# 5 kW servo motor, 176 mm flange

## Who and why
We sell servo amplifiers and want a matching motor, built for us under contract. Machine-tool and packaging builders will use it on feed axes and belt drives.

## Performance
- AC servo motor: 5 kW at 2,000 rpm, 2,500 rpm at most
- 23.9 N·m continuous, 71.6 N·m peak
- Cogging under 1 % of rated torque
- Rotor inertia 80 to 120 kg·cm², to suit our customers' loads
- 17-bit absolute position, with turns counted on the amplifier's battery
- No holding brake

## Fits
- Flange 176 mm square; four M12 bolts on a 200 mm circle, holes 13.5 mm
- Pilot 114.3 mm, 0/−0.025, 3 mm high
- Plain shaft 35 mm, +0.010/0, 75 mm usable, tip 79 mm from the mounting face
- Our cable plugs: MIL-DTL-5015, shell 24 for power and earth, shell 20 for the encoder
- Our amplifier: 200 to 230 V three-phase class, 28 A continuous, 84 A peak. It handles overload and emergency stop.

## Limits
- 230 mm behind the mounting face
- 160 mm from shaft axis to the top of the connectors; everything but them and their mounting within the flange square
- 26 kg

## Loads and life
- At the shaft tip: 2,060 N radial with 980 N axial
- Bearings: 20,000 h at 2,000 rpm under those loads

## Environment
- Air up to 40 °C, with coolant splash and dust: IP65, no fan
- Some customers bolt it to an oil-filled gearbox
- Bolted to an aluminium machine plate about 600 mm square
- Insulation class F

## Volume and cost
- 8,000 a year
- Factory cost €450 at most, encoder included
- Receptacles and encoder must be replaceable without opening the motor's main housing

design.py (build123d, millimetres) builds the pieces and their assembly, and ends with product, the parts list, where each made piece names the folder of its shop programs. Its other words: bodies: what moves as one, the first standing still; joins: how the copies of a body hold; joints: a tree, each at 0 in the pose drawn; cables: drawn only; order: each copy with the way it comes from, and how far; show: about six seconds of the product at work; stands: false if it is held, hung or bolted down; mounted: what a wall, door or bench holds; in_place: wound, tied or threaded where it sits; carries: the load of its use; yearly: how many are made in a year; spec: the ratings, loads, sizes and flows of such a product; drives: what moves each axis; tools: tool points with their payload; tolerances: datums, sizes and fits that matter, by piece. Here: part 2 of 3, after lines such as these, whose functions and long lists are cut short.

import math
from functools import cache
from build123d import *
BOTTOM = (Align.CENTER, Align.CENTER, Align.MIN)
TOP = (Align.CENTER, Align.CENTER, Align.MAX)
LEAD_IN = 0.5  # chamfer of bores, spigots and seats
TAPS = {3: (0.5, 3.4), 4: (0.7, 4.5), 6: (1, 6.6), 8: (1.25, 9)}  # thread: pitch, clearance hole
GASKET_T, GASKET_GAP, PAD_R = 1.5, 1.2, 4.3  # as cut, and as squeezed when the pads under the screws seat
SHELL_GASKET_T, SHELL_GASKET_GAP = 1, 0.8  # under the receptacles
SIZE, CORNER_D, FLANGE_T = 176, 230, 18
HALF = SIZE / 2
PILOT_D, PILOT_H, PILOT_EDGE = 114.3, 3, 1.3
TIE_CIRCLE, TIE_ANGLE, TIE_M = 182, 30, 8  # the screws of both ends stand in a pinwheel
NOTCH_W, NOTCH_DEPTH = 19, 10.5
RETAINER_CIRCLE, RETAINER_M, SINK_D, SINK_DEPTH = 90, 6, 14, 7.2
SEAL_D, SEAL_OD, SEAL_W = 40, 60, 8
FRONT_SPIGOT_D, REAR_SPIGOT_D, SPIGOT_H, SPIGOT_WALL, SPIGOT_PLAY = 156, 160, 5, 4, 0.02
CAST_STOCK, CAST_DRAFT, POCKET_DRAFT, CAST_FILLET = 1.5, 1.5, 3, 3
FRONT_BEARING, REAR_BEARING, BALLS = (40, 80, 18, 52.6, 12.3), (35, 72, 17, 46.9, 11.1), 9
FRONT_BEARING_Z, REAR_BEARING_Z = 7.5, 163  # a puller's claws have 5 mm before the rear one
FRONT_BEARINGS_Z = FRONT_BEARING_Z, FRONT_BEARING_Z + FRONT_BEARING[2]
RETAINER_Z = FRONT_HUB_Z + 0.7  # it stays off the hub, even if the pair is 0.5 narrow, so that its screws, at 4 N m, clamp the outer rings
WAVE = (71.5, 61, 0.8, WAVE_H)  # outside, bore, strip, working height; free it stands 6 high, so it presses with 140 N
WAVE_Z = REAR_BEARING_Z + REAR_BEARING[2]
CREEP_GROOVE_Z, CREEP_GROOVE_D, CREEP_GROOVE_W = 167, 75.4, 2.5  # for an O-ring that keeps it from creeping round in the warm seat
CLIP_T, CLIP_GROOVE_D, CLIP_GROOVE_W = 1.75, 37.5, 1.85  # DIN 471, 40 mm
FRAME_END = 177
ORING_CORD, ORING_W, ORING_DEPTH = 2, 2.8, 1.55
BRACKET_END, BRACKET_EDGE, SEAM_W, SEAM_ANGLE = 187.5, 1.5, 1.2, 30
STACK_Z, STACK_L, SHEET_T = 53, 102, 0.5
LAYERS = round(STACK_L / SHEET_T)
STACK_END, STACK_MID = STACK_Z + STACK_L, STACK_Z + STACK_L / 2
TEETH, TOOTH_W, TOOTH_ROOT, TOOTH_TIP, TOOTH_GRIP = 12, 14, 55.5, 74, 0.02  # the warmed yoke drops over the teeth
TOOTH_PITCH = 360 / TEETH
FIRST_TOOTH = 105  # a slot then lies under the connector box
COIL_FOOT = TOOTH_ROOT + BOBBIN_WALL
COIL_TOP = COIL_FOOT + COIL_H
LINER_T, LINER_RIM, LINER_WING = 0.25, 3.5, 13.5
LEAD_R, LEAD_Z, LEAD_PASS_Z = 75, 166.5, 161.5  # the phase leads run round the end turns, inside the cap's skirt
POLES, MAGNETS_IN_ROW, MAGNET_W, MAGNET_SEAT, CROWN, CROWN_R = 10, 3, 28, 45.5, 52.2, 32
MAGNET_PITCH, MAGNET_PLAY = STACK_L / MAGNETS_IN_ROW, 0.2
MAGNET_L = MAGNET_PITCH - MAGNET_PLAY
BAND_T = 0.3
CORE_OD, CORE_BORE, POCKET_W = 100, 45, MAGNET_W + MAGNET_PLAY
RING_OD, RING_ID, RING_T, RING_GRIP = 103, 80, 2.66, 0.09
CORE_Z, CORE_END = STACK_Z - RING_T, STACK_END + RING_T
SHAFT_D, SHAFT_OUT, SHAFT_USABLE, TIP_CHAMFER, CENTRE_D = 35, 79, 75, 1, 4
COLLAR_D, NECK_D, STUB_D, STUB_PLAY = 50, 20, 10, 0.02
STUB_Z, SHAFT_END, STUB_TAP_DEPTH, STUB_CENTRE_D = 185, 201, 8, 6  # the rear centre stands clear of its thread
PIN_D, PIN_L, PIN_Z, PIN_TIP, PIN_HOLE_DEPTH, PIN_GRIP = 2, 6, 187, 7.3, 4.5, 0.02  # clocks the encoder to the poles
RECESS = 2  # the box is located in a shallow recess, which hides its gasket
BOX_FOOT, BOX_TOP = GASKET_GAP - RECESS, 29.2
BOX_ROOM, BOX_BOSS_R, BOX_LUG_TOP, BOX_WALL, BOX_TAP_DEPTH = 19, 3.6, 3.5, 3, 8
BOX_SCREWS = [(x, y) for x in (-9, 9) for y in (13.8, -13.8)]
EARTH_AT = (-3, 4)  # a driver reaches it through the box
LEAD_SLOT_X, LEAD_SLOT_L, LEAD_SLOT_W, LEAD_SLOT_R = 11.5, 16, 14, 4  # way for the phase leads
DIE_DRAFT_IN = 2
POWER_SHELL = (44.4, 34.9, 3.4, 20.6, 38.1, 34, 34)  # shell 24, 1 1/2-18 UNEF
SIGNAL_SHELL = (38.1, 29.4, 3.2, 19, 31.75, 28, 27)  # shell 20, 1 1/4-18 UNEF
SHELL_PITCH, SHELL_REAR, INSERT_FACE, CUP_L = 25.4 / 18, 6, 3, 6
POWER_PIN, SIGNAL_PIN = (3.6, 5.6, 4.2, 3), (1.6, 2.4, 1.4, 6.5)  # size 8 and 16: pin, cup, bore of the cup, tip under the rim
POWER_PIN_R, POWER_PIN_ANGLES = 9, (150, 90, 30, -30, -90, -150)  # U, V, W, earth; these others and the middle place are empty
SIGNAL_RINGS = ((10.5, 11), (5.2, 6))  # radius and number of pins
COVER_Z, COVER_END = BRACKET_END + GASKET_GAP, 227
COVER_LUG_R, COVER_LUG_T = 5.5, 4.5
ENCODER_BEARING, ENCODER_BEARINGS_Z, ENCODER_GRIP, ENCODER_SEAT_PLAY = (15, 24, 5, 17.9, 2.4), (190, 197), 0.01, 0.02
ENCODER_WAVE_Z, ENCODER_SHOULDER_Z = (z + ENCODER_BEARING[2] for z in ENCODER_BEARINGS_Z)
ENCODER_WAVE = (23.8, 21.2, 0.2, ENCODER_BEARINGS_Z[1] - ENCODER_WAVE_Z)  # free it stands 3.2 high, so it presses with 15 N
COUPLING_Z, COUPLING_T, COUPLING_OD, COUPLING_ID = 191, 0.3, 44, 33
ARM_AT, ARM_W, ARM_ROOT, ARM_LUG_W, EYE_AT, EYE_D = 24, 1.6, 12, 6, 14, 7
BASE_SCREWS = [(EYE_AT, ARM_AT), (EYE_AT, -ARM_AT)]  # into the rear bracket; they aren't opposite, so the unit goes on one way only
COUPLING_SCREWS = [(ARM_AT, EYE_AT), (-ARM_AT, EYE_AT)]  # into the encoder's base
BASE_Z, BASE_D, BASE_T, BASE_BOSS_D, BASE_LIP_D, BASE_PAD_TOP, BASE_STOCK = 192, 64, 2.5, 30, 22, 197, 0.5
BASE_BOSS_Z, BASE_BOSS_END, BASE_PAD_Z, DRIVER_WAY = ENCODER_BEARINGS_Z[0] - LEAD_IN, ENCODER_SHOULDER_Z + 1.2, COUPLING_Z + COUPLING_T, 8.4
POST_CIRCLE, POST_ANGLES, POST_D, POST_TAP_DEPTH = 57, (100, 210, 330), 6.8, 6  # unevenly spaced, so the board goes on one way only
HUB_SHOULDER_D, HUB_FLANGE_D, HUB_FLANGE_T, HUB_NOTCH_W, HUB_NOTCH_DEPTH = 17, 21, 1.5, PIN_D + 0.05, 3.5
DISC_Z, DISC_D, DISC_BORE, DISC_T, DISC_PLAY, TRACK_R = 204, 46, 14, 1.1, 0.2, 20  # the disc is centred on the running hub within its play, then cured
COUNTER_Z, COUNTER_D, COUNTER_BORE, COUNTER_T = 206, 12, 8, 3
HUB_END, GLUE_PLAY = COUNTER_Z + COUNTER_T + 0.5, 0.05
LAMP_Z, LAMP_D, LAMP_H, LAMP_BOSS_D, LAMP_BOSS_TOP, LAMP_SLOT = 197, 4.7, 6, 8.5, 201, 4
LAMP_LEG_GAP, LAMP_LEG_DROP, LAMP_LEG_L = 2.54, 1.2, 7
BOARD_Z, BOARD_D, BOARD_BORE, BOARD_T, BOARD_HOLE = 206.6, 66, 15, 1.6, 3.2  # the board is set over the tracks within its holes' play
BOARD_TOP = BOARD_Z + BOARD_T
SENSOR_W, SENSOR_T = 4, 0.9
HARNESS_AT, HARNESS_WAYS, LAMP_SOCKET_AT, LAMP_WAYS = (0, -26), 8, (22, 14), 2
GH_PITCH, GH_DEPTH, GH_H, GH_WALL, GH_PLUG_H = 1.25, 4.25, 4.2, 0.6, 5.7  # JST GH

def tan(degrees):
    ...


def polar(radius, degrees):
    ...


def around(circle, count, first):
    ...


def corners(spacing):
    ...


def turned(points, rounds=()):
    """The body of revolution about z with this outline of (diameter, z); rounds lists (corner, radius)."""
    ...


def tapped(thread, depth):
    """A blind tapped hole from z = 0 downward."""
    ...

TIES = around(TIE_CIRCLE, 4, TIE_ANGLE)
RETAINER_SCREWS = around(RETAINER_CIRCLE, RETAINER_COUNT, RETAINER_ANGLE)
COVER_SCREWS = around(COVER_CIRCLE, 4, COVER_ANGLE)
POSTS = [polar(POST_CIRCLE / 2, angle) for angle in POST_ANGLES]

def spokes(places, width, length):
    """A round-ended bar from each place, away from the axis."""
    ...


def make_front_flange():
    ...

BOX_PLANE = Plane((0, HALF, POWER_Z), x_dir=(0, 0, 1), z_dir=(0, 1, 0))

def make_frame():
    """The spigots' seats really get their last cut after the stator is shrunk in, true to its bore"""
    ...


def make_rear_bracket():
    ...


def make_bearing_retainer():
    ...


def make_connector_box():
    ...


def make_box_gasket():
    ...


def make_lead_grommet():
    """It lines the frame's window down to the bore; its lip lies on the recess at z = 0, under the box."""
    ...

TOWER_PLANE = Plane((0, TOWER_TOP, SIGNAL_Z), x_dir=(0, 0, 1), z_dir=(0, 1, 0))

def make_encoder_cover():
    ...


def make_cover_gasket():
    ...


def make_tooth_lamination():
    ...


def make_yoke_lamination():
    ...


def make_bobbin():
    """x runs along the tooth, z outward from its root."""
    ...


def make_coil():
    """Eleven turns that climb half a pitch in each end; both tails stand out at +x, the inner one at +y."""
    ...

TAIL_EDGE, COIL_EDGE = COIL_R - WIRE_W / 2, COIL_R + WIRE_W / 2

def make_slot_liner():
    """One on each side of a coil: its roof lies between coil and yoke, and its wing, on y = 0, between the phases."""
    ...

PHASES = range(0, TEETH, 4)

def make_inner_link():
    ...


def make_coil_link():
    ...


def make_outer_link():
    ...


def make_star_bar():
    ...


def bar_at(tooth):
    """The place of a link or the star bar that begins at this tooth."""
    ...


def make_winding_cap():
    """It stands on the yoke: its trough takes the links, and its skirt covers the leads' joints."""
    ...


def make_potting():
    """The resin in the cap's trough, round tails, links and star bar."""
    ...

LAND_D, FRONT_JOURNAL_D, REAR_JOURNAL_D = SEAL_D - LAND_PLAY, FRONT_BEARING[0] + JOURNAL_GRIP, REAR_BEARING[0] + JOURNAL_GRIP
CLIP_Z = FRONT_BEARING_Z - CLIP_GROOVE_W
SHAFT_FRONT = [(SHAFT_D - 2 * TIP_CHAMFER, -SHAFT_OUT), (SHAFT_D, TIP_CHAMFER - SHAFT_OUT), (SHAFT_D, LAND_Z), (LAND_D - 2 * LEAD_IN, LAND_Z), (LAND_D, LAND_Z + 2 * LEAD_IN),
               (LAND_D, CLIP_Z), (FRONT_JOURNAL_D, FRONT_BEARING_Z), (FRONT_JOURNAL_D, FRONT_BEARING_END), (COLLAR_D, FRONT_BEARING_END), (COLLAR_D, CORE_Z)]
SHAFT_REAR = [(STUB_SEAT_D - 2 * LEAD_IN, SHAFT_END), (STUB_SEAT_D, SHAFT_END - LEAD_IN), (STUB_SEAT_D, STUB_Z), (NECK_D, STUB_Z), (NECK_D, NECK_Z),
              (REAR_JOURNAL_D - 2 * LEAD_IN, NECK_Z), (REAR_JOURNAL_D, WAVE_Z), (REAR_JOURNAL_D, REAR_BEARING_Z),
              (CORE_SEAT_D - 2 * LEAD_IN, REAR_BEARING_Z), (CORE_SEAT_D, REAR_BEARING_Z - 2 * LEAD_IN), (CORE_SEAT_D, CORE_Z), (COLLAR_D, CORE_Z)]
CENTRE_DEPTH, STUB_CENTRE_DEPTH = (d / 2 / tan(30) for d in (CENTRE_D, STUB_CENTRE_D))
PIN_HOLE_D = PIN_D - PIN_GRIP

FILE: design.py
def make_shaft():
    with BuildPart() as shaft:
        add(turned([(0, CENTRE_DEPTH - SHAFT_OUT), (CENTRE_D, -SHAFT_OUT), *SHAFT_FRONT[:-1], *SHAFT_REAR[::-1], (STUB_CENTRE_D, SHAFT_END), (0, SHAFT_END - STUB_CENTRE_DEPTH)]))
        with BuildSketch(Plane.XY.offset(CLIP_Z)):  # circlip groove
            Circle(COLLAR_D / 2)
            Circle(CLIP_GROOVE_D / 2, mode=Mode.SUBTRACT)
        extrude(amount=CLIP_GROOVE_W, mode=Mode.SUBTRACT)
        with BuildSketch(Plane.YZ.offset(-STUB_D / 2)):  # hole for the pin that clocks the encoder
            with Locations((0, PIN_Z)):
                Circle(PIN_HOLE_D / 2)
        extrude(amount=PIN_HOLE_DEPTH, mode=Mode.SUBTRACT)
        with Locations((0, 0, SHAFT_END)):
            add(tapped(4, STUB_TAP_DEPTH), mode=Mode.SUBTRACT)
    return shaft.part


RING_SEAT_D = RING_ID + RING_GRIP


def make_rotor_core():
    c = LEAD_IN
    with BuildPart() as core:
        add(turned([(CORE_BORE + 2 * c, CORE_Z), (RING_SEAT_D - 2 * c, CORE_Z), (RING_SEAT_D, CORE_Z + c), (RING_SEAT_D, STACK_Z), (CORE_OD, STACK_Z),
                    (CORE_OD, STACK_END), (RING_SEAT_D, STACK_END), (RING_SEAT_D, CORE_END - c), (RING_SEAT_D - 2 * c, CORE_END),
                    (CORE_BORE + 2 * c, CORE_END), (CORE_BORE, CORE_END - c), (CORE_BORE, CORE_Z + c)]))
        with BuildSketch(Plane.XY.offset(CORE_Z)):
            with PolarLocations(MAGNET_SEAT, POLES):  # the ribs that stay between these seats place the magnets
                Rectangle(10, POCKET_W, align=(Align.MIN, Align.CENTER))
        extrude(amount=CORE_END - CORE_Z, mode=Mode.SUBTRACT)
    return core.part


def ring_flat():
    with BuildSketch() as flat:
        Circle(RING_OD / 2)
        Circle(RING_ID / 2, mode=Mode.SUBTRACT)
    return flat.sketch


def make_balance_ring():
    """It closes the magnets' ends, and its lead-in is on top. The holes that balance each rotor differ, and are left out"""
    with BuildPart() as ring:
        extrude(ring_flat(), amount=RING_T)
        chamfer(ring.edges().group_by(Axis.Z)[-1].sort_by(SortBy.RADIUS)[0], LEAD_IN)
    return ring.part


def crown_outline(grow=0):
    """The outline over the crowns of the magnets."""
    with BuildSketch() as outline:
        RegularPolygon(CROWN - CROWN_R, POLES)
        offset(amount=CROWN_R + grow)
    return outline.sketch


def make_magnet():
    with BuildPart() as magnet:
        with BuildSketch():
            with Locations((MAGNET_SEAT, 0)):
                Rectangle(10, MAGNET_W, align=(Align.MIN, Align.CENTER))
            with Locations((CROWN - CROWN_R, 0)):
                Circle(CROWN_R, mode=Mode.INTERSECT)
        extrude(amount=MAGNET_L)
    return magnet.part


def make_rotor_band():
    with BuildPart() as band:
        with BuildSketch():
            add(crown_outline(BAND_T))
            add(crown_outline(), mode=Mode.SUBTRACT)
        extrude(amount=STACK_L)
    return band.part


# ---------------------------------------------------------------- encoder

DISC_SEAT_D, COUNTER_SEAT_D, HUB_BORE_END = DISC_BORE - DISC_PLAY, COUNTER_BORE - GLUE_PLAY, SHAFT_END + 1
HUB_D, HUB_COLLAR_Z = ENCODER_BEARING[0] + ENCODER_GRIP, DISC_Z - HUB_FLANGE_T
HUB_REAR = [(COUNTER_SEAT_D - 0.6, HUB_END), (COUNTER_SEAT_D, HUB_END - 0.3), (COUNTER_SEAT_D, COUNTER_Z), (DISC_SEAT_D - 0.6, COUNTER_Z), (DISC_SEAT_D, COUNTER_Z - 0.3),
            (DISC_SEAT_D, DISC_Z), (HUB_FLANGE_D, DISC_Z)]
HUB_FRONT = [(HUB_D - 0.6, STUB_Z), (HUB_D, STUB_Z + LEAD_IN), (HUB_D, ENCODER_SHOULDER_Z), (HUB_SHOULDER_D, ENCODER_SHOULDER_Z), (HUB_SHOULDER_D, HUB_COLLAR_Z), (HUB_FLANGE_D, HUB_COLLAR_Z)]
HUB_BORE = [(STUB_D + 2 * LEAD_IN, STUB_Z), (STUB_D, STUB_Z + LEAD_IN), (STUB_D, HUB_BORE_END), (TAPS[4][1], HUB_BORE_END)]


def make_encoder_hub():
    """The encoder's own hollow shaft; the notch in its mouth takes the motor shaft's pin."""
    with BuildPart() as hub:
        add(turned([*HUB_REAR, *HUB_FRONT[::-1], *HUB_BORE, (TAPS[4][1], HUB_END)]))
        with BuildSketch(Plane.XY.offset(STUB_Z)):
            Rectangle(HUB_D, HUB_NOTCH_W, align=(Align.MAX, Align.CENTER))
        extrude(amount=HUB_NOTCH_DEPTH, mode=Mode.SUBTRACT)
    return hub.part


BASE_SEAT_D, BASE_TOP = ENCODER_BEARING[1] + ENCODER_SEAT_PLAY, BASE_Z + BASE_T
BASE_BORE = [(BASE_SEAT_D + 2 * LEAD_IN, BASE_BOSS_Z), (BASE_SEAT_D, BASE_BOSS_Z + LEAD_IN), (BASE_SEAT_D, ENCODER_SHOULDER_Z), (BASE_LIP_D, ENCODER_SHOULDER_Z), (BASE_LIP_D, BASE_BOSS_END)]


def base_core():
    """What the die leaves hollow for the two bearings."""
    mouth, floor = BASE_SEAT_D - 2 * BASE_STOCK, ENCODER_SHOULDER_Z - BASE_STOCK
    lip = BASE_LIP_D - 2 * BASE_STOCK
    return turned([(0, BASE_BOSS_Z), (mouth, BASE_BOSS_Z), (mouth - 2 * (floor - BASE_BOSS_Z) * tan(DIE_DRAFT_IN), floor), (lip, floor), (lip - 0.2, BASE_BOSS_END), (0, BASE_BOSS_END)])


@cache
def base_casting():
    """A plate with the bearings' boss, three posts for the board, a socket for the lamp and two pads for the coupling."""
    with BuildPart() as base:
        with BuildSketch(Plane.XY.offset(BASE_Z)):
            Circle(BASE_D / 2)
            add(spokes(BASE_SCREWS, DRIVER_WAY, DRIVER_WAY), mode=Mode.SUBTRACT)
        extrude(amount=BASE_T, taper=DIE_DRAFT_IN)
        for places, d, z, end in (([(0, 0)], BASE_BOSS_D, BASE_Z, BASE_BOSS_Z), ([(0, 0)], BASE_BOSS_D, BASE_TOP, BASE_BOSS_END),
                                  (COUPLING_SCREWS, EYE_D, BASE_Z, BASE_PAD_Z - BASE_STOCK), (COUPLING_SCREWS, EYE_D, BASE_TOP, BASE_PAD_TOP),
                                  (POSTS, POST_D, BASE_TOP, BOARD_Z + BASE_STOCK)):
            with BuildSketch(Plane.XY.offset(z)):
                with Locations(*places):
                    Circle(d / 2)
            extrude(amount=end - z, taper=CAST_DRAFT)
        with BuildSketch(Plane.XY.offset(BASE_TOP)):  # the lamp's socket grows out of the boss
            with Locations((TRACK_R / 2, 0)):
                SlotCenterToCenter(TRACK_R, LAMP_BOSS_D)
        extrude(amount=LAMP_BOSS_TOP - BASE_TOP, taper=CAST_DRAFT)
        add(base_core(), mode=Mode.SUBTRACT)
        with Locations((TRACK_R, 0, LAMP_Z)):
            Cone(LAMP_D / 2 + GLUE_PLAY, LAMP_D / 2 + 4 * GLUE_PLAY, LAMP_BOSS_TOP - LAMP_Z, align=BOTTOM, mode=Mode.SUBTRACT)
        with BuildSketch(Plane.XY.offset(BASE_TOP)):  # way for the lamp's legs
            add(spokes([(TRACK_R, 0)], LAMP_SLOT, LAMP_BOSS_D / 2))
        extrude(amount=LAMP_BOSS_TOP - BASE_TOP, taper=-DIE_DRAFT_IN, mode=Mode.SUBTRACT)
    return base.part


def make_encoder_base():
    with BuildPart() as base:
        add(base_casting())
        add(turned([(0, BASE_BOSS_Z), (COUPLING_OD, BASE_BOSS_Z), (COUPLING_OD, BASE_PAD_Z), (BOARD_D, BASE_PAD_Z), (BOARD_D, BOARD_Z), (0, BOARD_Z)]), mode=Mode.INTERSECT)
        add(turned([(0, BASE_BOSS_Z), *BASE_BORE, (0, BASE_BOSS_END)]), mode=Mode.SUBTRACT)
        with Locations(*[(x, y, BASE_PAD_TOP) for x, y in COUPLING_SCREWS]):
            Hole(3 / 2)
        with Locations(*[(x, y, BOARD_Z) for x, y in POSTS]):
            add(tapped(3, POST_TAP_DEPTH), mode=Mode.SUBTRACT)
    return base.part


def coupling_flat():
    """A stiff ring with two pairs of parallel arms, to the bracket and to the encoder: each pair gives way across itself and along the shaft, but not round it."""
    with BuildSketch() as flat:
        Circle(COUPLING_OD / 2)
        with PolarLocations(0, 2, 0, 180):
            with Locations((-ARM_ROOT, 0)):
                Rectangle(ARM_LUG_W, 2 * ARM_AT + ARM_W, align=(Align.MAX, Align.CENTER))
            with Locations((-ARM_ROOT, ARM_AT), (-ARM_ROOT, -ARM_AT)):
                Rectangle(ARM_ROOT + EYE_AT, ARM_W, align=(Align.MIN, Align.CENTER))
        with Locations(*BASE_SCREWS, *COUPLING_SCREWS):
            Circle(EYE_D / 2)
        fillet(flat.vertices().filter_by(lambda v: min(math.dist((v.X, v.Y), eye) for eye in BASE_SCREWS + COUPLING_SCREWS) > EYE_D / 2 + 0.1
                                         or ARM_AT - ARM_W < max(abs(v.X), abs(v.Y)) < ARM_AT + ARM_W), 0.5)
        Circle(COUPLING_ID / 2, mode=Mode.SUBTRACT)
        with Locations(*BASE_SCREWS, *COUPLING_SCREWS):
            Circle(TAPS[3][1] / 2, mode=Mode.SUBTRACT)
    return flat.sketch


def make_encoder_coupling():
    with BuildPart() as coupling:
        extrude(coupling_flat(), amount=COUPLING_T)
    return coupling.part


def board_flat():
    """Two notches let a driver reach the screws that hold the unit."""
    with BuildSketch() as flat:
        Circle(BOARD_D / 2)
        add(spokes(BASE_SCREWS, DRIVER_WAY, DRIVER_WAY), mode=Mode.SUBTRACT)
        Circle(BOARD_BORE / 2, mode=Mode.SUBTRACT)
        with Locations(*POSTS):
            Circle(BOARD_HOLE / 2, mode=Mode.SUBTRACT)
    return flat.sketch


def make_encoder_board():
    with BuildPart() as board:
        extrude(board_flat(), amount=BOARD_T)
    return board.part


def make_lamp():
    """TO-46 can with a collimating lens; its legs are bent outward."""
    with BuildPart() as lamp:
        Cylinder(LAMP_D / 2, LAMP_H, align=BOTTOM)
        fillet(lamp.edges().group_by(Axis.Z)[-1], 1.5)
        for y in (LAMP_LEG_GAP / 2, -LAMP_LEG_GAP / 2):
            with BuildLine():
                FilletPolyline((0, y, 0), (0, y, -LAMP_LEG_DROP), (LAMP_LEG_L, y, -LAMP_LEG_DROP), radius=0.7)
            with BuildSketch():
                with Locations((0, y)):
                    Circle(0.23)
            sweep()
    return lamp.part


def make_sensor():
    with BuildPart() as chip:
        Box(SENSOR_W, SENSOR_W, SENSOR_T, align=TOP)
    return chip.part


def gh_plug_outline(ways, play=0):
    with BuildSketch() as outline:
        Rectangle((ways + 1) * GH_PITCH + 2 * play, GH_DEPTH - 2 * GH_WALL - 0.6 + 2 * play)
        with Locations((0, (GH_DEPTH - 2 * GH_WALL - 0.6) / 2)):  # its key
            Rectangle(GH_PITCH + 2 * play, 1 + 2 * play)
    return outline.sketch


def make_socket(ways):
    with BuildPart() as socket:
        Box((ways - 1) * GH_PITCH + 4.5, GH_DEPTH, GH_H, align=BOTTOM)
        with BuildSketch(Plane.XY.offset(GH_WALL)):
            add(gh_plug_outline(ways, 0.01))
        extrude(amount=GH_H, mode=Mode.SUBTRACT)
    return socket.part


def make_plug(ways):
    with BuildPart() as plug:
        extrude(gh_plug_outline(ways), amount=GH_PLUG_H)
    return plug.part


# ---------------------------------------------------------------- standard parts


def make_ring(outside, bore, thick):
    with BuildPart() as ring:
        Cylinder(outside / 2, thick, align=BOTTOM)
        Hole(bore / 2)
    return ring.part


def make_spring_washer(outside, bore, thick):
    with BuildPart() as washer:
        add(make_ring(outside, bore, thick))
        with Locations(Location((outside / 2, 0, thick / 2), (30, 0, 0))):
            Box(outside, 0.3, 4 * thick, mode=Mode.SUBTRACT)
    return washer.part


def make_toothed_washer(outside, bore, thick):
    """DIN 6798 A, pressed flat."""
    with BuildPart() as washer:
        add(make_ring(outside, bore, thick))
        with PolarLocations(outside / 2, 12):
            Box((outside - bore) / 2, 0.3, 4 * thick, mode=Mode.SUBTRACT)
    return washer.part


def make_socket_screw(d, length):
    """ISO 4762."""
    head, key = {4: (7, 3), 6: (10, 5), 8: (13, 6)}[d]
    with BuildPart() as screw:
        add(turned([(0, -length), (d - 1, -length), (d, 0.5 - length), (d, 0), (head, 0), (head, 0.9 * d), (head - 0.2 * d, d), (0, d)]))
        with BuildSketch(Plane.XY.offset(d)):
            RegularPolygon(key / 2, 6, major_radius=False)
        extrude(amount=-0.55 * d, mode=Mode.SUBTRACT)
    return screw.part


def make_pan_screw(d, length):
    """ISO 7045."""
    head, high = {3: (5.6, 2.4), 4: (8, 3.1)}[d]
    with BuildPart() as screw:
        add(turned([(0, -length), (d - 0.8, -length), (d, 0.4 - length), (d, 0), (head, 0), (head, high), (0, high)]))
        fillet(screw.edges().group_by(Axis.Z)[-1], 0.55 * high)
        with BuildSketch(Plane.XY.offset(high)):
            Rectangle(0.5 * head, 0.25 * d)
            Rectangle(0.25 * d, 0.5 * head)
        extrude(amount=-0.6 * high, mode=Mode.SUBTRACT)
    return screw.part


def make_dowel(d, length):
    """ISO 2338."""
    with BuildPart() as dowel:
        Cylinder(d / 2, length, align=BOTTOM)
        chamfer(dowel.edges().filter_by(GeomType.CIRCLE), 0.1 * d)
    return dowel.part


def make_inner_ring(bearing):
    bore, outside, width, shoulder, ball = bearing
    pitch, c = (bore + outside) / 2, width / FRONT_BEARING[2]  # c: its edges, and the measure of cage and shields
    with BuildPart() as ring:
        add(turned([(bore + 2 * c, 0), (shoulder, 0), (shoulder, width), (bore + 2 * c, width), (bore, width - c), (bore, c)]))
        with Locations((0, 0, width / 2)):
            Torus(pitch / 2, ball / 2 - 0.2 * c, mode=Mode.SUBTRACT)
            with PolarLocations(pitch / 2, BALLS, 180 / BALLS):
                Sphere(ball / 2, rotation=(0, 0, 180))
        add(Pos(0, 0, width / 2 - c) * make_ring(pitch + 4 * c, pitch - 4 * c, 2 * c))
    return ring.part


def make_outer_ring(bearing, shields=True):
    """The outer ring, with both shields if the bearing has them."""
    bore, outside, width, shoulder, ball = bearing
    rim, lip, c = bore + outside - shoulder, shoulder + 0.4, width / FRONT_BEARING[2]
    half = [(rim, 1.1 * c), (lip, 1.1 * c), (lip, 0.6 * c), (rim + 2 * c, 0.6 * c), (rim + 2 * c, 0), (outside - 2 * c, 0), (outside, c)]
    if not shields:
        half = [(rim, 0), *half[-2:]]
    with BuildPart() as ring:
        add(turned(half + [(d, width - z) for d, z in half[::-1]]))
        with Locations((0, 0, width / 2)):
            Torus((bore + outside) / 4, ball / 2 + 0.03, mode=Mode.SUBTRACT)
    return ring.part


def make_shaft_seal():
    """Its closed back lies on z = 0, and its open side with the garter spring faces the machine's oil."""
    lip, out, w = LAND_D, SEAL_OD, SEAL_W
    with BuildPart() as seal:
        add(turned([(out - 1.4, 0), (out, 0.8), (out, w - 0.5), (out - 1, w), (out - 5, w), (out - 5.6, w - 0.4), (out - 5.6, 2.2), (lip + 4.8, 2.2), (lip + 4, 3.4),
                    (lip + 4.8, 4.5), (lip + 4.8, 6.1), (lip + 5.8, 6.4), (lip + 5.8, 7), (lip + 4.8, 7.6), (lip + 3.6, 7.6), (lip, 5.8), (lip + 3.2, 2.2), (lip + 3.5, 0)]))
        with Locations((0, 0, 5.3)):
            Torus(lip / 2 + 2.7, 0.55)
    return seal.part


def make_oring(bore):
    with BuildPart() as ring:
        Torus((bore + ORING_CORD) / 2, ORING_CORD / 2)
    return ring.part


def make_circlip():
    inner, lug, back, gap, wide = CLIP_GROOVE_D / 2, 6, 4.4, 5.6, 5
    across = (gap + wide) / 2
    with BuildPart() as clip:
        with BuildSketch():
            with Locations((0, 0.2 * back)):
                Circle(inner + 0.8 * back)
            with Locations((-across, -0.6 * inner), (across, -0.6 * inner)):
                Rectangle(wide, inner + lug, align=(Align.CENTER, Align.MAX))
            Circle(inner + lug, mode=Mode.INTERSECT)
            Circle(inner, mode=Mode.SUBTRACT)
            Rectangle(gap, inner + 2 * lug, align=(Align.CENTER, Align.MAX), mode=Mode.SUBTRACT)
            with Locations((-across, -inner - 2.8), (across, -inner - 2.8)):
                Circle(1.25, mode=Mode.SUBTRACT)
        extrude(amount=CLIP_T)
    return clip.part


def make_wave_washer(outside, bore, thick, high):
    """Three waves, drawn at the working height."""
    wave = (high - thick) / 2
    rims = [Edge.make_spline([(*polar(d / 2, a), wave + wave * math.cos(math.radians(3 * a))) for a in range(0, 360, 10)], periodic=True) for d in (bore, outside)]
    with BuildPart() as washer:
        extrude(Face.make_surface_from_curves(*rims), amount=thick, dir=(0, 0, 1))
    return washer.part


LUG_T, LUG_BARREL, LUG_END = 1, 5.6, 14.5


def make_earth_lug():
    with BuildPart() as lug:
        with BuildSketch():
            Circle(9.5 / 2)
            Rectangle(8.1, 4.8, align=(Align.MIN, Align.CENTER))
            Circle(4.3 / 2, mode=Mode.SUBTRACT)
        extrude(amount=LUG_T)
        with BuildSketch(Plane.YZ.offset(7.5)):
            with Locations((0, LUG_BARREL / 2)):
                Circle(LUG_BARREL / 2)
                Circle(LUG_BARREL / 2 - LUG_T + 0.1, mode=Mode.SUBTRACT)
        extrude(amount=LUG_END - 7.5)
    return lug.part


def shell_base(shell):
    base, spacing = shell[:2]
    with BuildSketch() as flat:
        RectangleRounded(base, base, (base - spacing) / 2 - 1)
        with Locations(*corners(spacing)):
            Circle(TAPS[3][1] / 2, mode=Mode.SUBTRACT)
    return flat.sketch


def make_shell(shell):
    """A box receptacle's shell, standing on its base; the key inside points to -x."""
    _, _, thick, high, thread, bore, rear = shell
    top, root, neck = thick + high, thread - 1.5, thread - 0.8
    first = top - 2  # the coupling thread is drawn as rings
    crests = [p for k in range(int((high - 7) / SHELL_PITCH) + 1) for z in [first - k * SHELL_PITCH]
              for p in ((root, z), (thread, z - 0.4 * SHELL_PITCH), (thread, z - 0.6 * SHELL_PITCH))]
    with BuildPart() as body:
        extrude(shell_base(shell), amount=thick)
        add(turned([(0, top), (root - 0.4, top), (root, top - 0.3), *crests, (neck, crests[-1][1] - 0.4 * SHELL_PITCH), (neck, thick),
                    (rear, thick), (rear, -SHELL_REAR), (0, -SHELL_REAR)]))
        Hole(rear / 2 - 1.5)
        with Locations((0, 0, thick + INSERT_FACE)):
            Cylinder(bore / 2, high, align=BOTTOM, mode=Mode.SUBTRACT)
        with Locations((-bore / 2 + 0.4, 0, thick + INSERT_FACE)):
            Box(1.6, 1.6, high - INSERT_FACE - 1, align=BOTTOM)
    return body.part


def make_insert(shell, pin, places, empty=()):
    with BuildPart() as insert:
        with BuildSketch(Plane.XY.offset(-SHELL_REAR)):
            Circle(shell[6] / 2 - 1.5)
            with Locations(*places):
                Circle(pin[0] / 2, mode=Mode.SUBTRACT)
        extrude(amount=SHELL_REAR + shell[2] + INSERT_FACE)
        for x, y in empty:  # plugged places
            with Locations((x, y, shell[2] + INSERT_FACE)):
                Hole(pin[1] / 2, INSERT_FACE / 2)
    return insert.part


def make_contact(shell, pin):
    """A pin with its solder cup behind the insert."""
    d, cup, bore, sunk = pin
    tip, end = shell[2] + shell[3] - sunk, -SHELL_REAR - CUP_L
    with BuildPart() as contact:
        add(turned([(0, tip), (d, tip), (d, -SHELL_REAR), (cup, -SHELL_REAR), (cup, end), (bore, end), (bore, -SHELL_REAR - 1), (0, -SHELL_REAR - 1)]))
        fillet(contact.edges().group_by(Axis.Z)[-1], 0.45 * d)
    return contact.part


def make_shell_gasket(shell):
    with BuildPart() as gasket:
        with BuildSketch():
            add(shell_base(shell))
            Circle(shell[6] / 2 + 0.2, mode=Mode.SUBTRACT)
        extrude(amount=SHELL_GASKET_T)
    return gasket.part


# ---------------------------------------------------------------- places

MOTOR = Plane((0, 0, HALF), x_dir=(0, 1, 0), z_dir=(1, 0, 0)).location
BOX = MOTOR * BOX_PLANE.location
POWER = BOX * Pos(0, 0, BOX_TOP + SHELL_GASKET_GAP)
SIGNAL = MOTOR * TOWER_PLANE.location * Pos(0, 0, SHELL_GASKET_GAP)
EARTH = BOX * Pos(*EARTH_AT, -RECESS) * Rot(0, 0, 180)
FLIP = Rot(180, 0, 0)
SQUEEZE, SHELL_SQUEEZE = (GASKET_T - GASKET_GAP) / 2, (SHELL_GASKET_T - SHELL_GASKET_GAP) / 2
WASHER3, WASHER4, WASHER8 = (7, 3.2, 0.5), (9, 4.3, 0.8), (16, 8.4, 1.6)  # outside, bore, thickness
SPRING3, SPRING4, SPRING8 = (5.6, 3.1, 1), (7, 4.1, 1.2), (12.7, 8.1, 2)
BONDED3, BONDED6 = (7.5, 3.6, 1), (11, 6.7, 1)  # steel ring and rubber lip as one, tightened
TOOTHED3, TOOTHED4 = (6, 3.2, 0.4), (8, 4.3, 0.5)
TOOTH_ANGLES = [FIRST_TOOTH + k * TOOTH_PITCH for k in range(TEETH)]
POLE_ANGLES = [k * 360 / POLES for k in range(POLES)]
POWER_PINS = [polar(POWER_PIN_R, a) for a in POWER_PIN_ANGLES]
SIGNAL_PINS = [p for radius, count in SIGNAL_RINGS for p in around(2 * radius, count, 180 + 180 / count)]
POWER_SCREWS, SIGNAL_SCREWS = ([place * Pos(x, y, shell[2]) for x, y in corners(shell[1])] for place, shell in ((POWER, POWER_SHELL), (SIGNAL, SIGNAL_SHELL)))


def at(z, x=0, y=0):
    return MOTOR * Pos(x, y, z)


def radial(angle, radius, z=STACK_MID):
    """A place whose z points away from the axis and whose x runs to the rear."""
    return MOTOR * Rot(0, 0, angle) * Plane((radius, 0, z), x_dir=(0, 0, 1), z_dir=(1, 0, 0)).location


if __name__ == "__main__":
    tooth_sheet, yoke_sheet, bobbin, coil, liner = make_tooth_lamination(), make_yoke_lamination(), make_bobbin(), make_coil(), make_slot_liner()
    inner_link, link, outer_link, magnet, balance_ring = make_inner_link(), make_coil_link(), make_outer_link(), make_magnet(), make_balance_ring()
    encoder_inner, encoder_outer, toothed3, toothed4 = make_inner_ring(ENCODER_BEARING), make_outer_ring(ENCODER_BEARING), make_toothed_washer(*TOOTHED3), make_toothed_washer(*TOOTHED4)
    power_pin, signal_pin = make_contact(POWER_SHELL, POWER_PIN), make_contact(SIGNAL_SHELL, SIGNAL_PIN)
    washer3, washer8, spring3, spring8 = make_ring(*WASHER3), make_ring(*WASHER8), make_spring_washer(*SPRING3), make_spring_washer(*SPRING8)
    spring4, bonded3, bonded6 = make_spring_washer(*SPRING4), make_ring(*BONDED3), make_ring(*BONDED6)
    m3x5, m3x6, m3x8, m3x10, m3x12 = (make_pan_screw(3, length) for length in (5, 6, 8, 10, 12))
    m4x12, m4x16 = make_socket_screw(4, 12), make_socket_screw(4, 16)
    m6x45, m8x25, m8x30 = make_socket_screw(RETAINER_M, 45), make_socket_screw(TIE_M, 25), make_socket_screw(TIE_M, 30)
    front_inner, front_outer = make_inner_ring(FRONT_BEARING), make_outer_ring(FRONT_BEARING, shields=False)
    sheets = [at(STACK_Z + k * SHEET_T) * Rot(0, 0, FIRST_TOOTH) for k in range(LAYERS)]
    assembly = Compound(children=[
        MOTOR * make_frame(),  # Frame-1
        MOTOR * make_front_flange(),  # Front flange-1
        MOTOR * make_rear_bracket(),  # Rear bracket-1
        at(RETAINER_Z) * make_bearing_retainer(),  # Bearing retainer-1
        BOX * make_connector_box(),  # Connector box-1
        BOX * Pos(0, 0, -RECESS - SQUEEZE) * make_box_gasket(),  # Box gasket-1
        BOX * Pos(LEAD_SLOT_X, 0, -RECESS) * make_lead_grommet(),  # Lead grommet-1
        MOTOR * make_encoder_cover(),  # Encoder cover-1
        at(BRACKET_END - SQUEEZE) * make_cover_gasket(),  # Cover gasket-1
        *[place * tooth_sheet for place in sheets],  # Tooth lamination
        *[place * yoke_sheet for place in sheets],  # Yoke lamination
        *[radial(a, TOOTH_ROOT) * bobbin for a in TOOTH_ANGLES],  # Bobbin
        *[radial(a, COIL_FOOT) * coil for a in TOOTH_ANGLES],  # Stator coil
        *[radial(a, COIL_TOP + LINER_T) * Rot(0, 0, turn) * Pos(0, COIL_EDGE) * liner for a in TOOTH_ANGLES for turn in (0, 180)],  # Slot liner
        *[MOTOR * bar_at(k) * inner_link for k in PHASES],  # Inner link
        *[MOTOR * bar_at(k + 1) * link for k in PHASES],  # Coil link
        *[MOTOR * bar_at(k + 6) * outer_link for k in PHASES],  # Outer link
        MOTOR * bar_at(3) * make_star_bar(),  # Star bar-1
        MOTOR * make_winding_cap(),  # Winding cap-1
        MOTOR * make_potting(),  # Potting resin-1
        MOTOR * make_shaft(),  # Shaft-1
        radial(180, PIN_TIP - PIN_L, PIN_Z) * make_dowel(PIN_D, PIN_L),  # Hub pin-1
        MOTOR * make_rotor_core(),  # Rotor core-1
        at(CORE_Z) * balance_ring,  # Balance ring-1
        at(CORE_END) * FLIP * balance_ring,  # Balance ring-2
        *[at(STACK_Z + MAGNET_PLAY / 2 + k * MAGNET_PITCH) * Rot(0, 0, a) * magnet for a in POLE_ANGLES for k in range(MAGNETS_IN_ROW)],  # Rotor magnet
        at(STACK_Z) * make_rotor_band(),  # Rotor band-1
        *[at(z) * front_inner for z in FRONT_BEARINGS_Z],  # Front bearing inner ring
        *[at(z) * front_outer for z in FRONT_BEARINGS_Z],  # Front bearing outer ring
        at(REAR_BEARING_Z) * make_inner_ring(REAR_BEARING),  # Rear bearing inner ring-1
        at(REAR_BEARING_Z) * make_outer_ring(REAR_BEARING),  # Rear bearing outer ring-1
        at(FRONT_BEARING_Z - CLIP_T) * make_circlip(),  # Circlip-1
        at(WAVE_Z) * make_wave_washer(*WAVE),  # Wave washer-1
        at(CREEP_GROOVE_Z + CREEP_GROOVE_W / 2) * make_oring(REAR_BEARING[1]),  # Bearing O-ring-1
        at(SEAL_W - PILOT_H) * FLIP * make_shaft_seal(),  # Shaft seal-1
        at(FLANGE_T + ORING_DEPTH / 2) * make_oring(FRONT_SPIGOT_D),  # Front O-ring-1
        at(FRAME_END - ORING_DEPTH / 2) * make_oring(REAR_SPIGOT_D),  # Rear O-ring-1
        *[at(SINK_DEPTH - PILOT_H, *p) * FLIP * bonded6 for p in RETAINER_SCREWS],  # Retainer seal washer
        *[at(SINK_DEPTH - PILOT_H - BONDED6[2], *p) * FLIP * m6x45 for p in RETAINER_SCREWS],  # Retainer screw
        *[at(NOTCH_DEPTH, *p) * FLIP * washer8 for p in TIES],  # Front washer
        *[at(NOTCH_DEPTH - WASHER8[2], *p) * FLIP * m8x25 for p in TIES],  # Front screw
        *[at(BRACKET_END, *p) * washer8 for p in TIES],  # Rear washer
        *[at(BRACKET_END + WASHER8[2], *p) * spring8 for p in TIES],  # Rear spring washer
        *[at(BRACKET_END + WASHER8[2] + SPRING8[2], *p) * m8x30 for p in TIES],  # Rear screw
        EARTH * make_earth_lug(),  # Earth lug-1
        EARTH * Pos(0, 0, LUG_T) * make_ring(*WASHER4),  # Earth washer-1
        EARTH * Pos(0, 0, LUG_T + WASHER4[2]) * spring4,  # Earth spring washer-1
        EARTH * Pos(0, 0, LUG_T + WASHER4[2] + SPRING4[2]) * make_pan_screw(4, 8),  # Earth screw-1
        *[BOX * Pos(*p, BOX_LUG_TOP) * toothed4 for p in BOX_SCREWS],  # Box toothed washer

        *[BOX * Pos(*p, BOX_LUG_TOP + TOOTHED4[2]) * m4x12 for p in BOX_SCREWS],  # Box screw
        POWER * Pos(0, 0, SHELL_SQUEEZE - SHELL_GASKET_T) * make_shell_gasket(POWER_SHELL),  # Power gasket-1
        POWER * make_shell(POWER_SHELL),  # Power receptacle shell-1
        POWER * make_insert(POWER_SHELL, POWER_PIN, POWER_PINS[:4], [*POWER_PINS[4:], (0, 0)]),  # Power receptacle insert-1
        *[POWER * Pos(*p) * power_pin for p in POWER_PINS[:4]],  # Power receptacle pin
        SIGNAL * Pos(0, 0, SHELL_SQUEEZE - SHELL_GASKET_T) * make_shell_gasket(SIGNAL_SHELL),  # Signal gasket-1
        SIGNAL * make_shell(SIGNAL_SHELL),  # Signal receptacle shell-1
        SIGNAL * make_insert(SIGNAL_SHELL, SIGNAL_PIN, SIGNAL_PINS),  # Signal receptacle insert-1
        *[SIGNAL * Pos(*p) * signal_pin for p in SIGNAL_PINS],  # Signal receptacle pin
        *[place * toothed3 for place in POWER_SCREWS],  # Receptacle toothed washer
        *[place * Pos(0, 0, TOOTHED3[2]) * washer3 for place in POWER_SCREWS],  # Receptacle washer
        *[place * Pos(0, 0, TOOTHED3[2] + WASHER3[2]) * spring3 for place in POWER_SCREWS],  # Receptacle spring washer
        *[place * Pos(0, 0, TOOTHED3[2] + WASHER3[2] + SPRING3[2]) * m3x12 for place in POWER_SCREWS],  # Receptacle screw
        *[place * bonded3 for place in SIGNAL_SCREWS],  # Signal seal washer
        *[place * Pos(0, 0, BONDED3[2]) * m3x10 for place in SIGNAL_SCREWS],  # Signal screw
        MOTOR * make_encoder_base(),  # Encoder base-1
        *[at(z) * encoder_inner for z in ENCODER_BEARINGS_Z],  # Encoder bearing inner ring
        *[at(z) * encoder_outer for z in ENCODER_BEARINGS_Z],  # Encoder bearing outer ring
        at(ENCODER_WAVE_Z) * make_wave_washer(*ENCODER_WAVE),  # Encoder wave washer-1
        at(COUPLING_Z) * make_encoder_coupling(),  # Encoder coupling-1
        *[at(COUPLING_Z, *p) * FLIP * m3x5 for p in COUPLING_SCREWS],  # Coupling screw
        *[at(BASE_PAD_Z, *p) * washer3 for p in BASE_SCREWS],  # Base washer
        *[at(BASE_PAD_Z + WASHER3[2], *p) * m3x8 for p in BASE_SCREWS],  # Base screw
        at(LAMP_Z, TRACK_R) * make_lamp(),  # Infrared LED-1
        MOTOR * make_encoder_hub(),  # Encoder hub-1
        at(DISC_Z) * make_ring(DISC_D, DISC_BORE, DISC_T),  # Code disc-1
        at(COUNTER_Z) * make_ring(COUNTER_D, COUNTER_BORE, COUNTER_T),  # Counter magnet-1
        at(HUB_END) * spring4,  # Hub spring washer-1
        at(HUB_END + SPRING4[2]) * m4x16,  # Hub screw-1
        at(BOARD_Z) * make_encoder_board(),  # Encoder board-1
        at(BOARD_Z, TRACK_R) * make_sensor(),  # Photodiode chip-1
        at(BOARD_TOP, *HARNESS_AT) * make_socket(HARNESS_WAYS),  # Harness socket-1
        at(BOARD_TOP + GH_WALL, *HARNESS_AT) * make_plug(HARNESS_WAYS),  # Harness plug-1
        at(BOARD_TOP, *LAMP_SOCKET_AT) * make_socket(LAMP_WAYS),  # LED socket-1
        at(BOARD_TOP + GH_WALL, *LAMP_SOCKET_AT) * make_plug(LAMP_WAYS),  # LED plug-1
        *[at(BOARD_TOP, *p) * m3x6 for p in POSTS],  # Board screw
        *[at(COVER_Z + COVER_LUG_T, *p) * spring4 for p in COVER_SCREWS],  # Cover spring washer
        *[at(COVER_Z + COVER_LUG_T + SPRING4[2], *p) * m4x16 for p in COVER_SCREWS],  # Cover screw
    ])


def copies(name, count):
    return [f"{name}-{k}" for k in range(1, count + 1)]


def point(place, x=0, y=0, z=0):
    return [round(v, 2) for v in (place * Pos(x, y, z)).position]


def way(place, x=0, y=0, z=0):
    return [round(v, 3) for v in ((place * Pos(x, y, z)).position - place.position).normalized()]


def put(names, direction, travel=30):
    return {"put": [names] if isinstance(names, str) else names, "from": direction, "travel": travel}


def stack(sheets):
    first, *others = sheets
    return [{"put": [first]}, *[put(sheet, REAR, 2) for sheet in others]]


def lead(d, finish, *stations):
    """A cable through stations of (place, point, direction)."""
    return {"d": d, "finish": finish, "through": [["stator", point(place, *p), way(place, *v)] for place, p, v in stations]}


def power_lead(colour, start, pin, loop):
    """From its first stations through the points of its loop in the connector box, and up into the solder cup of its pin."""
    place, last, _ = start[-1]
    cup = (*POWER_PINS[pin], BOX_TOP + SHELL_GASKET_GAP + CUP_END + 1)
    path = [(BOX.inverse() * place * Pos(*last)).position, *map(Vector, [*loop, cup])]
    bends = [(BOX, tuple(b), tuple((b - a).normalized() + (c - b).normalized())) for a, b, c in zip(path, path[1:], path[2:])]
    return lead(POWER_WIRE, colour, *start, *bends, (BOX, cup, (0, 0, 1)))


def from_coil(tooth, sense, z=LEAD_Z, run=0):
    """Stations across the outer tail of a phase's first coil, where its lead is brazed on, and on round the end turns by the angle run."""
    start, steps = TOOTH_ANGLES[tooth], round(run / TOOTH_PITCH)
    return [*[(MOTOR * Rot(0, 0, start), (COIL_TOP + POWER_WIRE / 2 + 0.1, y, LEAD_Z), (0, sense, 0)) for y in (TAIL_EDGE, COIL_EDGE)[::sense]],
            *[(MOTOR * Rot(0, 0, start + sense * run * k / steps), (LEAD_R, 0, z), (0, sense, 0)) for k in range(1, steps + 1)]]


def ways(count):
    return [(k - (count - 1) / 2) * GH_PITCH for k in range(count)]


FRONT, REAR, UP = [-1, 0, 0], [1, 0, 0], [0, 0, 1]
GREY, BLACK_STEEL = "#45494e paint", "blackened steel"
CUP_END, PLUG_TOP = -SHELL_REAR - CUP_L, BOARD_TOP + GH_WALL + GH_PLUG_H
POWER_WIRE, SIGNAL_WIRE, LED_WIRE = 3.6, 1, 0.8
WIRED_PINS = sorted(sorted(SIGNAL_PINS)[-HARNESS_WAYS:], key=lambda p: p[1])
WIRE_COLOURS = [f"{colour} plastic" for colour in ("red", "black", "blue", "grey", "green", "yellow", "orange", "white")]
MAGNETS = copies("Rotor magnet", POLES * MAGNETS_IN_ROW)
COILS, TOOTH_SHEETS = copies("Stator coil", TEETH), copies("Tooth lamination", LAYERS)
YOKE_SHEETS, LINERS = copies("Yoke lamination", LAYERS), copies("Slot liner", 2 * TEETH)
LINKED = {f"{name}-{n}": [COILS[(k + step) % TEETH] for step in steps] for n, k in enumerate(PHASES, 1)
          for name, steps in (("Inner link", (0, 1)), ("Coil link", (1, 6)), ("Outer link", (6, 7)))} | {"Star bar-1": COILS[3::4]}
ENCODER_INNERS, ENCODER_OUTERS = copies("Encoder bearing inner ring", 2), copies("Encoder bearing outer ring", 2)
FRONT_INNERS, FRONT_OUTERS = copies("Front bearing inner ring", 2), copies("Front bearing outer ring", 2)
SPRING_M4 = {"bought": "spring lock washer M4, DIN 7980, square section, 4.1 x 7 x 1.2", "material": "spring steel", "finish": "zinc steel", "grams": 0.2}
POWER_RECEPTACLE = ["Power receptacle shell-1", "Power receptacle insert-1", *copies("Power receptacle pin", 4)]
SIGNAL_RECEPTACLE = ["Signal receptacle shell-1", "Signal receptacle insert-1", *copies("Signal receptacle pin", len(SIGNAL_PINS))]
POWER_NAME = "power connector, MIL-DTL-5015 box receptacle 24-10P, 4 of 7 pins fitted, 500 V, 46 A"
SIGNAL_NAME = "signal connector, MIL-DTL-5015 box receptacle 20-29P, 17 pins, 13 A"
FRONT_BEARING_NAME, REAR_BEARING_NAME = "angular contact ball bearing 7208 B, one of a matched pair, face to face, pair rated 59 kN, 40 x 80 x 18", "deep groove ball bearing 6207-2Z/C3, 35 x 72 x 17"
ENCODER_BEARING_NAME = "deep groove ball bearing 6802-2Z/C3, 15 x 24 x 5"

product = {
    "name": "AC servo motor, 5 kW, 176 mm flange",
    "yearly": 8000,
    "pieces": {
        "Frame": {"folder": "frame", "material": "aluminium 6063-T6", "finish": GREY},
        "Front flange": {"folder": "front_flange", "material": "aluminium A356", "finish": "machined aluminium"},  # its faces are bare and its edge is painted grey
        "Rear bracket": {"folder": "rear_bracket", "material": "aluminium A356", "finish": GREY},
        "Bearing retainer": {"folder": "bearing_retainer", "material": "structural steel S355", "finish": "zinc steel"},
        "Connector box": {"folder": "connector_box", "material": "aluminium A380", "finish": GREY},
        "Box gasket": {"folder": "box_gasket", "material": "rubber NBR", "finish": "black rubber"},
        "Lead grommet": {"folder": "lead_grommet", "material": "PA6-GF30 V0", "finish": "black plastic"},
        "Encoder cover": {"folder": "encoder_cover", "material": "aluminium A380", "finish": GREY},
        "Cover gasket": {"folder": "cover_gasket", "material": "rubber NBR", "finish": "black rubber"},
        "Tooth lamination": {"folder": "tooth_lamination", "material": "electrical steel M400-50A", "finish": "steel"},
        "Yoke lamination": {"folder": "yoke_lamination", "material": "electrical steel M400-50A", "finish": "steel"},
        "Bobbin": {"folder": "bobbin", "material": "PPS-GF40", "finish": "#d8cfb4 plastic"},
        "Stator coil": {"folder": "stator_coil", "material": "copper", "finish": "copper"},  # coils, links and star bar are of enamelled wire
        "Slot liner": {"folder": "slot_liner", "material": "aramid paper", "finish": "#ece4cc plastic"},
        "Inner link": {"folder": "inner_link", "material": "copper", "finish": "copper"},
        "Coil link": {"folder": "coil_link", "material": "copper", "finish": "copper"},
        "Outer link": {"folder": "outer_link", "material": "copper", "finish": "copper"},
        "Star bar": {"folder": "star_bar", "material": "copper", "finish": "copper"},
        "Winding cap": {"folder": "winding_cap", "material": "PPS-GF40", "finish": "#d8cfb4 plastic"},
        "Shaft": {"folder": "shaft", "material": "steel C45", "finish": "bright steel"},
        "Rotor core": {"folder": "rotor_core", "material": "steel C45", "finish": "steel"},
        "Balance ring": {"folder": "balance_ring", "material": "brass C260", "finish": "brass"},
        "Encoder base": {"folder": "encoder_base", "material": "aluminium A380", "finish": "aluminium"},
        "Encoder coupling": {"folder": "encoder_coupling", "material": "stainless spring steel 301", "finish": "stainless steel"},
        "Encoder hub": {"folder": "encoder_hub", "material": "brass C360", "finish": "brass"},
        "Encoder board": {"folder": "encoder_board", "material": "FR4", "finish": "green plastic"},
        "Potting resin": {"bought": "epoxy potting resin, filled, class F", "material": "epoxy", "finish": "#7a4a1e plastic", "grams": 85},
        "Hub pin": {"bought": "ISO2338 2x6"},
        "Rotor magnet": {"bought": "neodymium magnet N38SH, crowned segment 33.8 x 28 x 6.7, nickel plated", "material": "neodymium", "finish": "nickel", "grams": 40},
        "Rotor band": {"bought": "glass-fibre banding tape, resin impregnated, class F", "material": "glass fibre", "finish": "#c9b878 plastic", "grams": 19},
        "Front bearing inner ring": {"bought": FRONT_BEARING_NAME, "material": "bearing steel", "finish": "bright steel", "grams": 185},
        "Front bearing outer ring": {"bought": FRONT_BEARING_NAME, "material": "bearing steel", "finish": "bright steel", "grams": 185},
        "Rear bearing inner ring": {"bought": REAR_BEARING_NAME, "material": "bearing steel", "finish": "bright steel", "grams": 143},
        "Rear bearing outer ring": {"bought": REAR_BEARING_NAME, "material": "bearing steel", "finish": "bright steel", "grams": 147},
        "Circlip": {"bought": "shaft circlip DIN 471 40 x 1.75, groove 37.5 x 1.85", "material": "spring steel", "finish": "blackened spring steel", "grams": 6},
        "Wave washer": {"bought": "wave spring washer for bearing 6207, 71.5 x 61 x 0.8, free height 6, 140 N", "material": "spring steel", "finish": "bright steel", "grams": 7},
        "Shaft seal": {"bought": "rotary shaft seal 40 x 60 x 8, type A, nbr", "material": "rubber", "finish": "black rubber", "grams": 27},
        "Front O-ring": {"bought": "ORING 156x2", "material": "rubber NBR"},
        "Rear O-ring": {"bought": "ORING 160x2", "material": "rubber NBR"},
        "Bearing O-ring": {"bought": "ORING 72x2", "material": "rubber NBR"},
        "Retainer seal washer": {"bought": "bonded seal M6, 6.7 x 11 x 1, nitrile, 400 bar", "material": "zinc steel", "finish": "zinc steel", "grams": 0.34},
        "Retainer screw": {"bought": "ISO4762 M6x45", "finish": BLACK_STEEL},
        "Front washer": {"bought": "ISO7089 M8", "finish": BLACK_STEEL},
        "Front screw": {"bought": "ISO4762 M8x25", "finish": BLACK_STEEL},
        "Rear washer": {"bought": "ISO7089 M8", "finish": GREY},
        "Rear spring washer": {"bought": "spring lock washer M8, DIN 7980, square section, 8.1 x 12.7 x 2", "material": "spring steel", "finish": GREY, "grams": 1},
        "Rear screw": {"bought": "ISO4762 M8x30", "finish": GREY},
        "Earth lug": {"bought": "bare ring terminal 6 mm2, M4", "material": "copper, tinned", "finish": "tin", "grams": 1.5},
        "Earth washer": {"bought": "ISO7089 M4"},
        "Earth spring washer": SPRING_M4,
        "Earth screw": {"bought": "ISO7045 M4x8"},
        "Box toothed washer": {"bought": "serrated lock washer M4, DIN 6798 A, 4.3 x 8 x 0.5", "material": "spring steel", "finish": "zinc steel", "grams": 0.14},
        "Box screw": {"bought": "ISO4762 M4x12"},
        "Power gasket": {"bought": "flange gasket for shell size 24, 1 mm", "material": "rubber NBR", "finish": "black rubber", "grams": 1.3},
        "Power receptacle shell": {"bought": POWER_NAME, "material": "aluminium", "finish": "#4a4846 paint", "grams": 26},
        "Power receptacle insert": {"bought": POWER_NAME, "material": "bakelite", "finish": "black plastic", "grams": 14},
        "Power receptacle pin": {"bought": POWER_NAME, "material": "brass", "finish": "silver", "grams": 3},
        "Signal gasket": {"bought": "flange gasket for shell size 20, 1 mm", "material": "rubber NBR", "finish": "black rubber", "grams": 1},
        "Signal receptacle shell": {"bought": SIGNAL_NAME, "material": "aluminium", "finish": "#4a4846 paint", "grams": 19},
        "Signal receptacle insert": {"bought": SIGNAL_NAME, "material": "bakelite", "finish": "black plastic", "grams": 8},
        "Signal receptacle pin": {"bought": SIGNAL_NAME, "material": "brass", "finish": "silver", "grams": 0.6},
        "Receptacle toothed washer": {"bought": "serrated lock washer M3, DIN 6798 A, 3.2 x 6 x 0.4", "material": "spring steel", "finish": "zinc steel", "grams": 0.06},
        # these and the other outside screws are painted over after they are tightened
        "Receptacle washer": {"bought": "ISO7089 M3", "finish": GREY},
        "Receptacle spring washer": {"bought": "spring lock washer M3, DIN 7980, square section, 3.1 x 5.6 x 1", "material": "spring steel", "finish": GREY, "grams": 0.1},
        "Receptacle screw": {"bought": "ISO7045 M3x12", "finish": GREY},
        "Signal seal washer": {"bought": "bonded seal M3, 3.6 x 7.5 x 1, nitrile", "material": "zinc steel", "finish": GREY, "grams": 0.2},
        "Signal screw": {"bought": "ISO7045 M3x10", "finish": GREY},
        "Encoder bearing inner ring": {"bought": ENCODER_BEARING_NAME, "material": "bearing steel", "finish": "bright steel", "grams": 3.4},
        "Encoder bearing outer ring": {"bought": ENCODER_BEARING_NAME, "material": "bearing steel", "finish": "bright steel", "grams": 3.8},
        "Encoder wave washer": {"bought": "wave spring washer for bearing 6802, 23.8 x 21.2 x 0.2, free height 3.2, 15 N", "material": "spring steel", "finish": "bright steel", "grams": 0.15},
        "Coupling screw": {"bought": "ISO7045 M3x5"},
        "Base washer": {"bought": "DIN137 M3"},
        "Base screw": {"bought": "ISO7045 M3x8"},
        "Infrared LED": {"bought": "infrared LED 850 nm, TO-46 with isolated can and collimating lens, 1.5 V 20 mA", "material": "steel", "finish": "gold", "grams": 0.3},
        "Code disc": {"bought": "glass code disc 46 x 14 x 1.1, chrome tracks, 17 bit", "material": "glass", "finish": "clear", "grams": 4.2},
        "Counter magnet": {"bought": "ring magnet 12 x 8 x 3, magnetised across, neodymium N35SH", "material": "neodymium", "finish": "nickel", "grams": 1.4},
        "Hub spring washer": SPRING_M4,
        "Hub screw": {"bought": "ISO4762 M4x16"},
        "Photodiode chip": {"bought": "photodiode array encoder chip with reticle, 17 bit, QFN-16, 3.3 V", "material": "epoxy", "finish": "black plastic", "grams": 0.1},
        "Harness socket": {"bought": "JST GH board socket BM08B-GHS, 8 pins, 50 V, 1 A", "material": "PA6", "finish": "white plastic", "grams": 0.3},
        "Harness plug": {"bought": "JST GH plug GHR-08V-S, 8 pins, 50 V, 1 A", "material": "PA6", "finish": "white plastic", "grams": 0.2},
        "LED socket": {"bought": "JST GH board socket BM02B-GHS, 2 pins, 50 V, 1 A", "material": "PA6", "finish": "white plastic", "grams": 0.1},
        "LED plug": {"bought": "JST GH plug GHR-02V-S, 2 pins, 50 V, 1 A", "material": "PA6", "finish": "white plastic", "grams": 0.1},
        "Board screw": {"bought": "ISO7045 M3x6"},
        "Cover spring washer": {**SPRING_M4, "finish": GREY},
        "Cover screw": {"bought": "ISO4762 M4x16", "finish": GREY},
    },
    "bodies": {
        "stator": ["Frame-1"],
        "rotor": ["Shaft-1", "Hub pin-1", "Rotor core-1", *copies("Balance ring", 2), *MAGNETS, "Rotor band-1", *FRONT_INNERS, "Rear bearing inner ring-1",
                  "Circlip-1", "Encoder hub-1", "Code disc-1", "Counter magnet-1", "Hub spring washer-1", "Hub screw-1", *ENCODER_INNERS],
    },
    "joins": [
        # Front, retainer and coupling screws go in with thread locker
        # the sheets carry a bonding varnish and are baked to two stacks
        *[[a, b, "glue"] for sheets in (TOOTH_SHEETS, YOKE_SHEETS) for a, b in zip(sheets, sheets[1:])],
        # the stacks are shrunk together and into the frame whole, not sheet by sheet
        *[[a, b, "press"] for a, b in zip(TOOTH_SHEETS, YOKE_SHEETS)],
        *[[sheet, "Frame-1", "press"] for sheet in YOKE_SHEETS],
        [TOOTH_SHEETS[LAYERS // 2], YOKE_SHEETS[LAYERS // 2], "glue"],
        *[[f"Bobbin-{k}", TOOTH_SHEETS[LAYERS // 2], "glue"] for k in range(1, TEETH + 1)],
        *[[coil, other, "glue"] for k, coil in enumerate(COILS) for other in (f"Bobbin-{k + 1}", *LINERS[2 * k:2 * k + 2])],
        # laps of flat on flat, laser welded along their top edges
        *[[bar, coil, "weld"] for bar, coils in LINKED.items() for coil in coils],
        *[["Potting resin-1", other, "glue"] for other in ("Winding cap-1", *LINKED)],
        ["Hub pin-1", "Shaft-1", "press"],
        ["Rotor core-1", "Shaft-1", "press"],
        # hot, the brass rings keep a third of their grip, so they are bonded to the shoulders too
        *[[ring, "Rotor core-1", kind] for ring in copies("Balance ring", 2) for kind in ("press", "glue")],
        *[[magnet, other, "glue"] for magnet in MAGNETS for other in ("Rotor core-1", "Rotor band-1")],
        *[[ring, "Shaft-1", "press"] for ring in FRONT_INNERS],
        ["Rear bearing inner ring-1", "Shaft-1", "press"],
        ["Circlip-1", "Shaft-1", "snap"],
        ["Shaft seal-1", "Front flange-1", "press"],  # its rubber is 0.3 over the bore, and is drawn as fitted
        *[[ring, "Encoder hub-1", "press"] for ring in ENCODER_INNERS],
        *[[ring, "Encoder base-1", "glue"] for ring in ENCODER_OUTERS],  # retaining compound, which cures under the wave washer's preload
        ["Infrared LED-1", "Encoder base-1", "glue"],
        ["Code disc-1", "Encoder hub-1", "glue"],
        ["Counter magnet-1", "Encoder hub-1", "glue"],
        *[[part, "Encoder board-1", "solder"] for part in ("Photodiode chip-1", "Harness socket-1", "LED socket-1")],
        # the plugs latch in their sockets
        ["Harness plug-1", "Harness socket-1", "press"],
        ["LED plug-1", "LED socket-1", "press"],
    ],
    "joints": [{"name": "shaft", "type": "hinge", "on": "stator", "moves": "rotor", "at": point(MOTOR), "axis": REAR}],
    # with the magnets at 100 C, 44 turns a phase give 25 N m at the rated 28 A, and 72 N m at the peak of 84 A; 2500 rpm at most
    "drives": [{"joint": "shaft", "by": ["Stator coil-1", "Rotor magnet-2"], "rated": 23.9, "peak": 71.6, "speed": 15000, "brake": False}],
    "tools": [{"on": "Shaft-1", "at": point(MOTOR, z=-SHAFT_OUT), "payload_kg": 210}],
